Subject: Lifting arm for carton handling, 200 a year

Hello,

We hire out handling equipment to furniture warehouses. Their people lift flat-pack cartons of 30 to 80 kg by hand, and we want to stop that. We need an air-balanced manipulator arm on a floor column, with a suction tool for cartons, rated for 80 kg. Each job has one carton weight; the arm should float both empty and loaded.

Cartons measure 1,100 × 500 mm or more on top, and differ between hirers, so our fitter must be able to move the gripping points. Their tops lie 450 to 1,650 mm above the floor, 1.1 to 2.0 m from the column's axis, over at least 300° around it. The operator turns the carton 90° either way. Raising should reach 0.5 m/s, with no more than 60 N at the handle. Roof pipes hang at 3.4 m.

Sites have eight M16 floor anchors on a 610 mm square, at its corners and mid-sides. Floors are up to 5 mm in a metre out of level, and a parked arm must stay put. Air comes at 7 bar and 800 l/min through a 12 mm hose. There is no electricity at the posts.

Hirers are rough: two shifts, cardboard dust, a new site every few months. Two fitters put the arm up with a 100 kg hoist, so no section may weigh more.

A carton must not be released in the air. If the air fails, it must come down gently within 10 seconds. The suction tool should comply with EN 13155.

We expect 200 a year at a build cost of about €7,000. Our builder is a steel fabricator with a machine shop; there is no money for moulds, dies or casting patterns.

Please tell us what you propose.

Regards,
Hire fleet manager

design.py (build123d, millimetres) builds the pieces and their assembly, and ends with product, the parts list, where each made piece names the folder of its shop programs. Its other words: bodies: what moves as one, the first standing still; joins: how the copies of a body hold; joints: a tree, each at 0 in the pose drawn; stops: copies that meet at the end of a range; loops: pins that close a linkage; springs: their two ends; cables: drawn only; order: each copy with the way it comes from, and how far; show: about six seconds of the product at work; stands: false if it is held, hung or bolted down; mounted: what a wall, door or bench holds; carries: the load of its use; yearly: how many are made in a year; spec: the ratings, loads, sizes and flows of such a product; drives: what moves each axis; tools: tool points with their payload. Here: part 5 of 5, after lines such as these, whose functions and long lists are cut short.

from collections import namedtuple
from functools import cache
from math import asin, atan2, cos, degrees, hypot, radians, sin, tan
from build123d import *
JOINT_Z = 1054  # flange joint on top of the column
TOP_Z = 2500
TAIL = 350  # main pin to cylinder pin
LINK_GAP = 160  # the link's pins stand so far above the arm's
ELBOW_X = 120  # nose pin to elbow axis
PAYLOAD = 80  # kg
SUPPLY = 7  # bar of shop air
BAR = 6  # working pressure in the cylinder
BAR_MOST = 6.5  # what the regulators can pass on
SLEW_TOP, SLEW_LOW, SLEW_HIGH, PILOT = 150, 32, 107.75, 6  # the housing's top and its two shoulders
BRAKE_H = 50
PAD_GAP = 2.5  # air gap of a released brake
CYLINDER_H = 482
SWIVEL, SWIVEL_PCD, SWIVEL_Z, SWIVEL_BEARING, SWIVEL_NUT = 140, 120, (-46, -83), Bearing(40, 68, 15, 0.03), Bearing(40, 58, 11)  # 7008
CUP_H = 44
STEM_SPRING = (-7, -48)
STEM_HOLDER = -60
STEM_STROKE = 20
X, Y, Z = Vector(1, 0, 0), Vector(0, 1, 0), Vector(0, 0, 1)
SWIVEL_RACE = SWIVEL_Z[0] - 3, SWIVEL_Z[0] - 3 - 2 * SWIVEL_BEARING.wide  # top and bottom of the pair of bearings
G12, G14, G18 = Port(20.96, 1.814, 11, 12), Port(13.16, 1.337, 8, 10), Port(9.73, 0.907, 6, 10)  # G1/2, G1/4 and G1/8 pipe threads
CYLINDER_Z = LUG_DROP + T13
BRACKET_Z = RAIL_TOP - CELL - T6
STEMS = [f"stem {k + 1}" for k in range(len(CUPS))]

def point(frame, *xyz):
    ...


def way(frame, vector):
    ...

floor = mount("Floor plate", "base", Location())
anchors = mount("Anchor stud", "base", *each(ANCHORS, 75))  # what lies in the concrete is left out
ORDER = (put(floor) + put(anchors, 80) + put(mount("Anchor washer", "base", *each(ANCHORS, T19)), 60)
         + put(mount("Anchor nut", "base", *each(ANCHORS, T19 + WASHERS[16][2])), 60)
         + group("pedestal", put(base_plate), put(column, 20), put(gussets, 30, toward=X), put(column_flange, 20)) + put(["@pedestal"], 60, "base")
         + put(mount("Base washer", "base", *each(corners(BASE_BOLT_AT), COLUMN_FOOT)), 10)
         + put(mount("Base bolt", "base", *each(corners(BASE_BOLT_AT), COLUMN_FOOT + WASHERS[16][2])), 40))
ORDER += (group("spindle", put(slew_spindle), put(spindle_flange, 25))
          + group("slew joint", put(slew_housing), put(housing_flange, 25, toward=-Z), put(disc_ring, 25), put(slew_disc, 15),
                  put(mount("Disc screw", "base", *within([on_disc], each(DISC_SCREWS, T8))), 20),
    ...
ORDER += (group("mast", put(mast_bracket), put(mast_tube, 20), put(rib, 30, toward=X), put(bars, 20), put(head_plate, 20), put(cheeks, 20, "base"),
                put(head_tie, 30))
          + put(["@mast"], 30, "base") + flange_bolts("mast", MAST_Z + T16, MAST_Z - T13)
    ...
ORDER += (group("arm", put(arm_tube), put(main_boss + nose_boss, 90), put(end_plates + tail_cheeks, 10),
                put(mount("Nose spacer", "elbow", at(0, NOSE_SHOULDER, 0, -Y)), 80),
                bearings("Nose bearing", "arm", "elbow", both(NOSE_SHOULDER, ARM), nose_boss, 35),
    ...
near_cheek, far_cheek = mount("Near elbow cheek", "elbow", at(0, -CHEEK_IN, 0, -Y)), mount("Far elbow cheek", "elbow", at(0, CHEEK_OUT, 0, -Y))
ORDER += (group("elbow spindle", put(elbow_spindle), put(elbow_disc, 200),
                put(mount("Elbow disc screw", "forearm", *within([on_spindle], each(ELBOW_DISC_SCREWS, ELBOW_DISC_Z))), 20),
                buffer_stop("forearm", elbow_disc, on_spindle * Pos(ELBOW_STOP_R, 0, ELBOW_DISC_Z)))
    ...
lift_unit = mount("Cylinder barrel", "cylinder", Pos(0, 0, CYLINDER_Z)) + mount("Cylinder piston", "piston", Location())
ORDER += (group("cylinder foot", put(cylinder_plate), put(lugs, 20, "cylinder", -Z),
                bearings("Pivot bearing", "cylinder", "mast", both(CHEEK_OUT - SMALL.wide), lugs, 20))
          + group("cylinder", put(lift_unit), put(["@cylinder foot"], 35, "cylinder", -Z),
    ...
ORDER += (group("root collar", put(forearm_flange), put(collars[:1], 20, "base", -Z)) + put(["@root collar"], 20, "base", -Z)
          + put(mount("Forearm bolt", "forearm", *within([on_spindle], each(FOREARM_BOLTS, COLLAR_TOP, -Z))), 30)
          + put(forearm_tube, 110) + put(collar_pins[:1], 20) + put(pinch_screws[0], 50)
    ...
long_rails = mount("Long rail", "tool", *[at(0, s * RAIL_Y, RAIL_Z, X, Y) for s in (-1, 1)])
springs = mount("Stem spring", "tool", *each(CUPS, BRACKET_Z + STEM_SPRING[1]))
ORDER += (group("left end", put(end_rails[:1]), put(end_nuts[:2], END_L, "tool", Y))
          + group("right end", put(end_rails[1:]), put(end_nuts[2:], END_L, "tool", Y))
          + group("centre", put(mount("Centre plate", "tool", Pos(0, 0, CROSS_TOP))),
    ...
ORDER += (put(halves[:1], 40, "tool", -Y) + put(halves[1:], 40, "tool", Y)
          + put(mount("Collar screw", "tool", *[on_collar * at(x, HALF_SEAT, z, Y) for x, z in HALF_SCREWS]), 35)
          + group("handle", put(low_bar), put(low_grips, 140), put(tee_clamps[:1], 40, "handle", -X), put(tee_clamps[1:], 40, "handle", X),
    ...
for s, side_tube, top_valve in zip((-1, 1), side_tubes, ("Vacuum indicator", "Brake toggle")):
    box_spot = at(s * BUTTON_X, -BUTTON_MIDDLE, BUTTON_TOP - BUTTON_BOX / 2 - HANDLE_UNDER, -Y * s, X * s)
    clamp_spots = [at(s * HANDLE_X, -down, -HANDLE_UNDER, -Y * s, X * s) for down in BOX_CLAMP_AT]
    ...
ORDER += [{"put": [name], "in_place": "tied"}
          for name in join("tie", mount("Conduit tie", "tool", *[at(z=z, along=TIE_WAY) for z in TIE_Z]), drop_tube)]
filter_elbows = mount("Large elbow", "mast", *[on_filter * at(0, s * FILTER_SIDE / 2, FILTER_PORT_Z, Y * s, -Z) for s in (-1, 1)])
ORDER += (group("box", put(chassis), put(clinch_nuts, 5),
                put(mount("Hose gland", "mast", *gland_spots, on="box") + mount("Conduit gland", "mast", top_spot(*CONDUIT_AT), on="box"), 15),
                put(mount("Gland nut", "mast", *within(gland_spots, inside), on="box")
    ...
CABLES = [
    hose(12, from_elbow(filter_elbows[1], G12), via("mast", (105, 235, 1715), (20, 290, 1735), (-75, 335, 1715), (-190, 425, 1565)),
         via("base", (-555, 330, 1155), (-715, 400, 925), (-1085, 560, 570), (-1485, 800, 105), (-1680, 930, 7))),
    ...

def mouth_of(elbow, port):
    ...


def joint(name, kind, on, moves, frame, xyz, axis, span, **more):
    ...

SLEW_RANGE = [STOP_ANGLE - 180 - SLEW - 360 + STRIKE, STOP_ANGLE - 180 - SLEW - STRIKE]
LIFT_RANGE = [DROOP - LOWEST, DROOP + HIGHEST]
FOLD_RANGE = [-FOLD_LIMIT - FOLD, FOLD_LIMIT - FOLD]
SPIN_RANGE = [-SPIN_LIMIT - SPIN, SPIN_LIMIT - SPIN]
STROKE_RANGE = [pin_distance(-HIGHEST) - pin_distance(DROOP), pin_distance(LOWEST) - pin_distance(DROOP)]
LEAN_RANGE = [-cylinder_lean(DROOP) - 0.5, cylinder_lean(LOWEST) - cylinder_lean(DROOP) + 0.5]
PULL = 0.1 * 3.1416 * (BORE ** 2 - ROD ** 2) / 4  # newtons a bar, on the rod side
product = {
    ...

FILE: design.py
    "joints": [
        joint("slew", "hinge", "base", "mast", "base", (0, 0, JOINT_Z + SLEW_HIGH), Z, SLEW_RANGE, holds_by="hand"),
        joint("lift", "hinge", "mast", "arm", "arm", (0, 0, 0), -Y, LIFT_RANGE),
        joint("nose pivot", "hinge", "arm", "elbow", "elbow", (0, 0, 0), Y, LIFT_RANGE),
        joint("link pivot", "hinge", "mast", "link", "link", (0, 0, 0), -Y, LIFT_RANGE),
        joint("cylinder pivot", "hinge", "mast", "cylinder", "cylinder", (0, 0, 0), Y, LEAN_RANGE),
        joint("stroke", "slide", "cylinder", "piston", "cylinder", (0, 0, CYLINDER_Z + CYLINDER_H), Z, STROKE_RANGE),
        joint("elbow", "hinge", "elbow", "forearm", "elbow", (ELBOW_X, 0, 30), Z, FOLD_RANGE, holds_by="hand"),
        joint("tool swivel", "hinge", "forearm", "tool", "tool", (0, 0, SWIVEL_RACE[0] - SWIVEL_BEARING.wide), Z, SPIN_RANGE, holds_by="hand"),
        joint("slew brake", "slide", "mast", "slew pad", "slew pad", (0, 0, -BRAKE_H / 2), -Z, (0, PAD_GAP)),
        joint("elbow brake", "slide", "elbow", "elbow pad", "elbow pad", (0, 0, -BRAKE_H / 2), -Z, (0, PAD_GAP)),
        *[joint(name, "slide", "tool", name, name, (0, 0, 10), Z, (0, STEM_STROKE)) for name in STEMS]],
    "loops": [{"between": ["link", "elbow"], "at": point("elbow", 0, 0, LINK_GAP), "axis": way("mast", Y)},
              {"between": ["piston", "arm"], "at": point("arm", -TAIL, 0, 0), "axis": way("mast", Y)}],
    "stops": [{"joint": name, "at": round(end, 3), "between": between} for name, span, between in (
        ("slew", SLEW_RANGE, ["Striker-1", "Stop buffer-1"]),
        *(("elbow", [end], ["Stop buffer-2", *cheek]) for end, cheek in zip(FOLD_RANGE, (near_cheek, far_cheek))),
        ("tool swivel", SPIN_RANGE, ["Drop flange-1", "Swivel stop pin-1"]), ("lift", LIFT_RANGE, ["Cylinder piston-1", "Cylinder barrel-1"]))
        for end in span],
    "springs": [{"copy": spring, "from": [name, point(name, 0, 0, STEM_SPRING[1])], "to": ["tool", point(name, 0, 0, STEM_SPRING[0])]}
                for spring, name in zip(springs, STEMS)],
    # The cylinder only floats the load, and its blocking and rupture valves hold it; slew, elbow and tool swivel are pushed by hand, and the first two parked by the brakes.
    # The lift's torque is that of the level arm; it falls with the cosine, as the load's does, to within 3 % (45 N at the handle)
    "drives": [{"joint": "lift", "by": lift_unit, "rated": round(PULL * BAR * TAIL / 1000, -1), "peak": round(PULL * BAR_MOST * TAIL / 1000, -1),
                "speed": 20},
               *[{"joint": name, "by": [f"Brake barrel-{k}", f"Brake piston-{k}"], "rated": 1200, "peak": 1200, "speed": 20}
                 for k, name in ((1, "slew brake"), (2, "elbow brake"))]],
    "tools": [{"on": "Centre plate-1", "at": point("tool", 0, 0, BRACKET_Z + STEM_HOLDER - CUP_H), "payload_kg": PAYLOAD}],
    "cables": CABLES,
    "order": ORDER,
    "show": [{"move": {"lift": 42}, "seconds": 1.5}, {"move": {"elbow": 85, "tool swivel": 70, "slew": -25}, "seconds": 1.5},
             {"move": {"lift": 22}, "seconds": 0.8},
             {"move": {"lift": 40, "slew": -70, "elbow": 60}, "seconds": 1.2},
             {"move": {"lift": 0, "slew": 0, "elbow": 0, "tool swivel": 0}, "seconds": 2}],
    "stands": False,
    "mounted": floor + anchors,
    "carries": [{"on": long_rails, "newtons": round(PAYLOAD * 9.81)}],
    "spec": {"grams": 337000, "size": [None, None, TOP_Z],
             "flows": [{"of": "air", "bar": SUPPLY, "in": mouth_of(filter_elbows[1], G12), "out": mouth_of(filter_elbows[0], G12), "bore": 8}]},
}
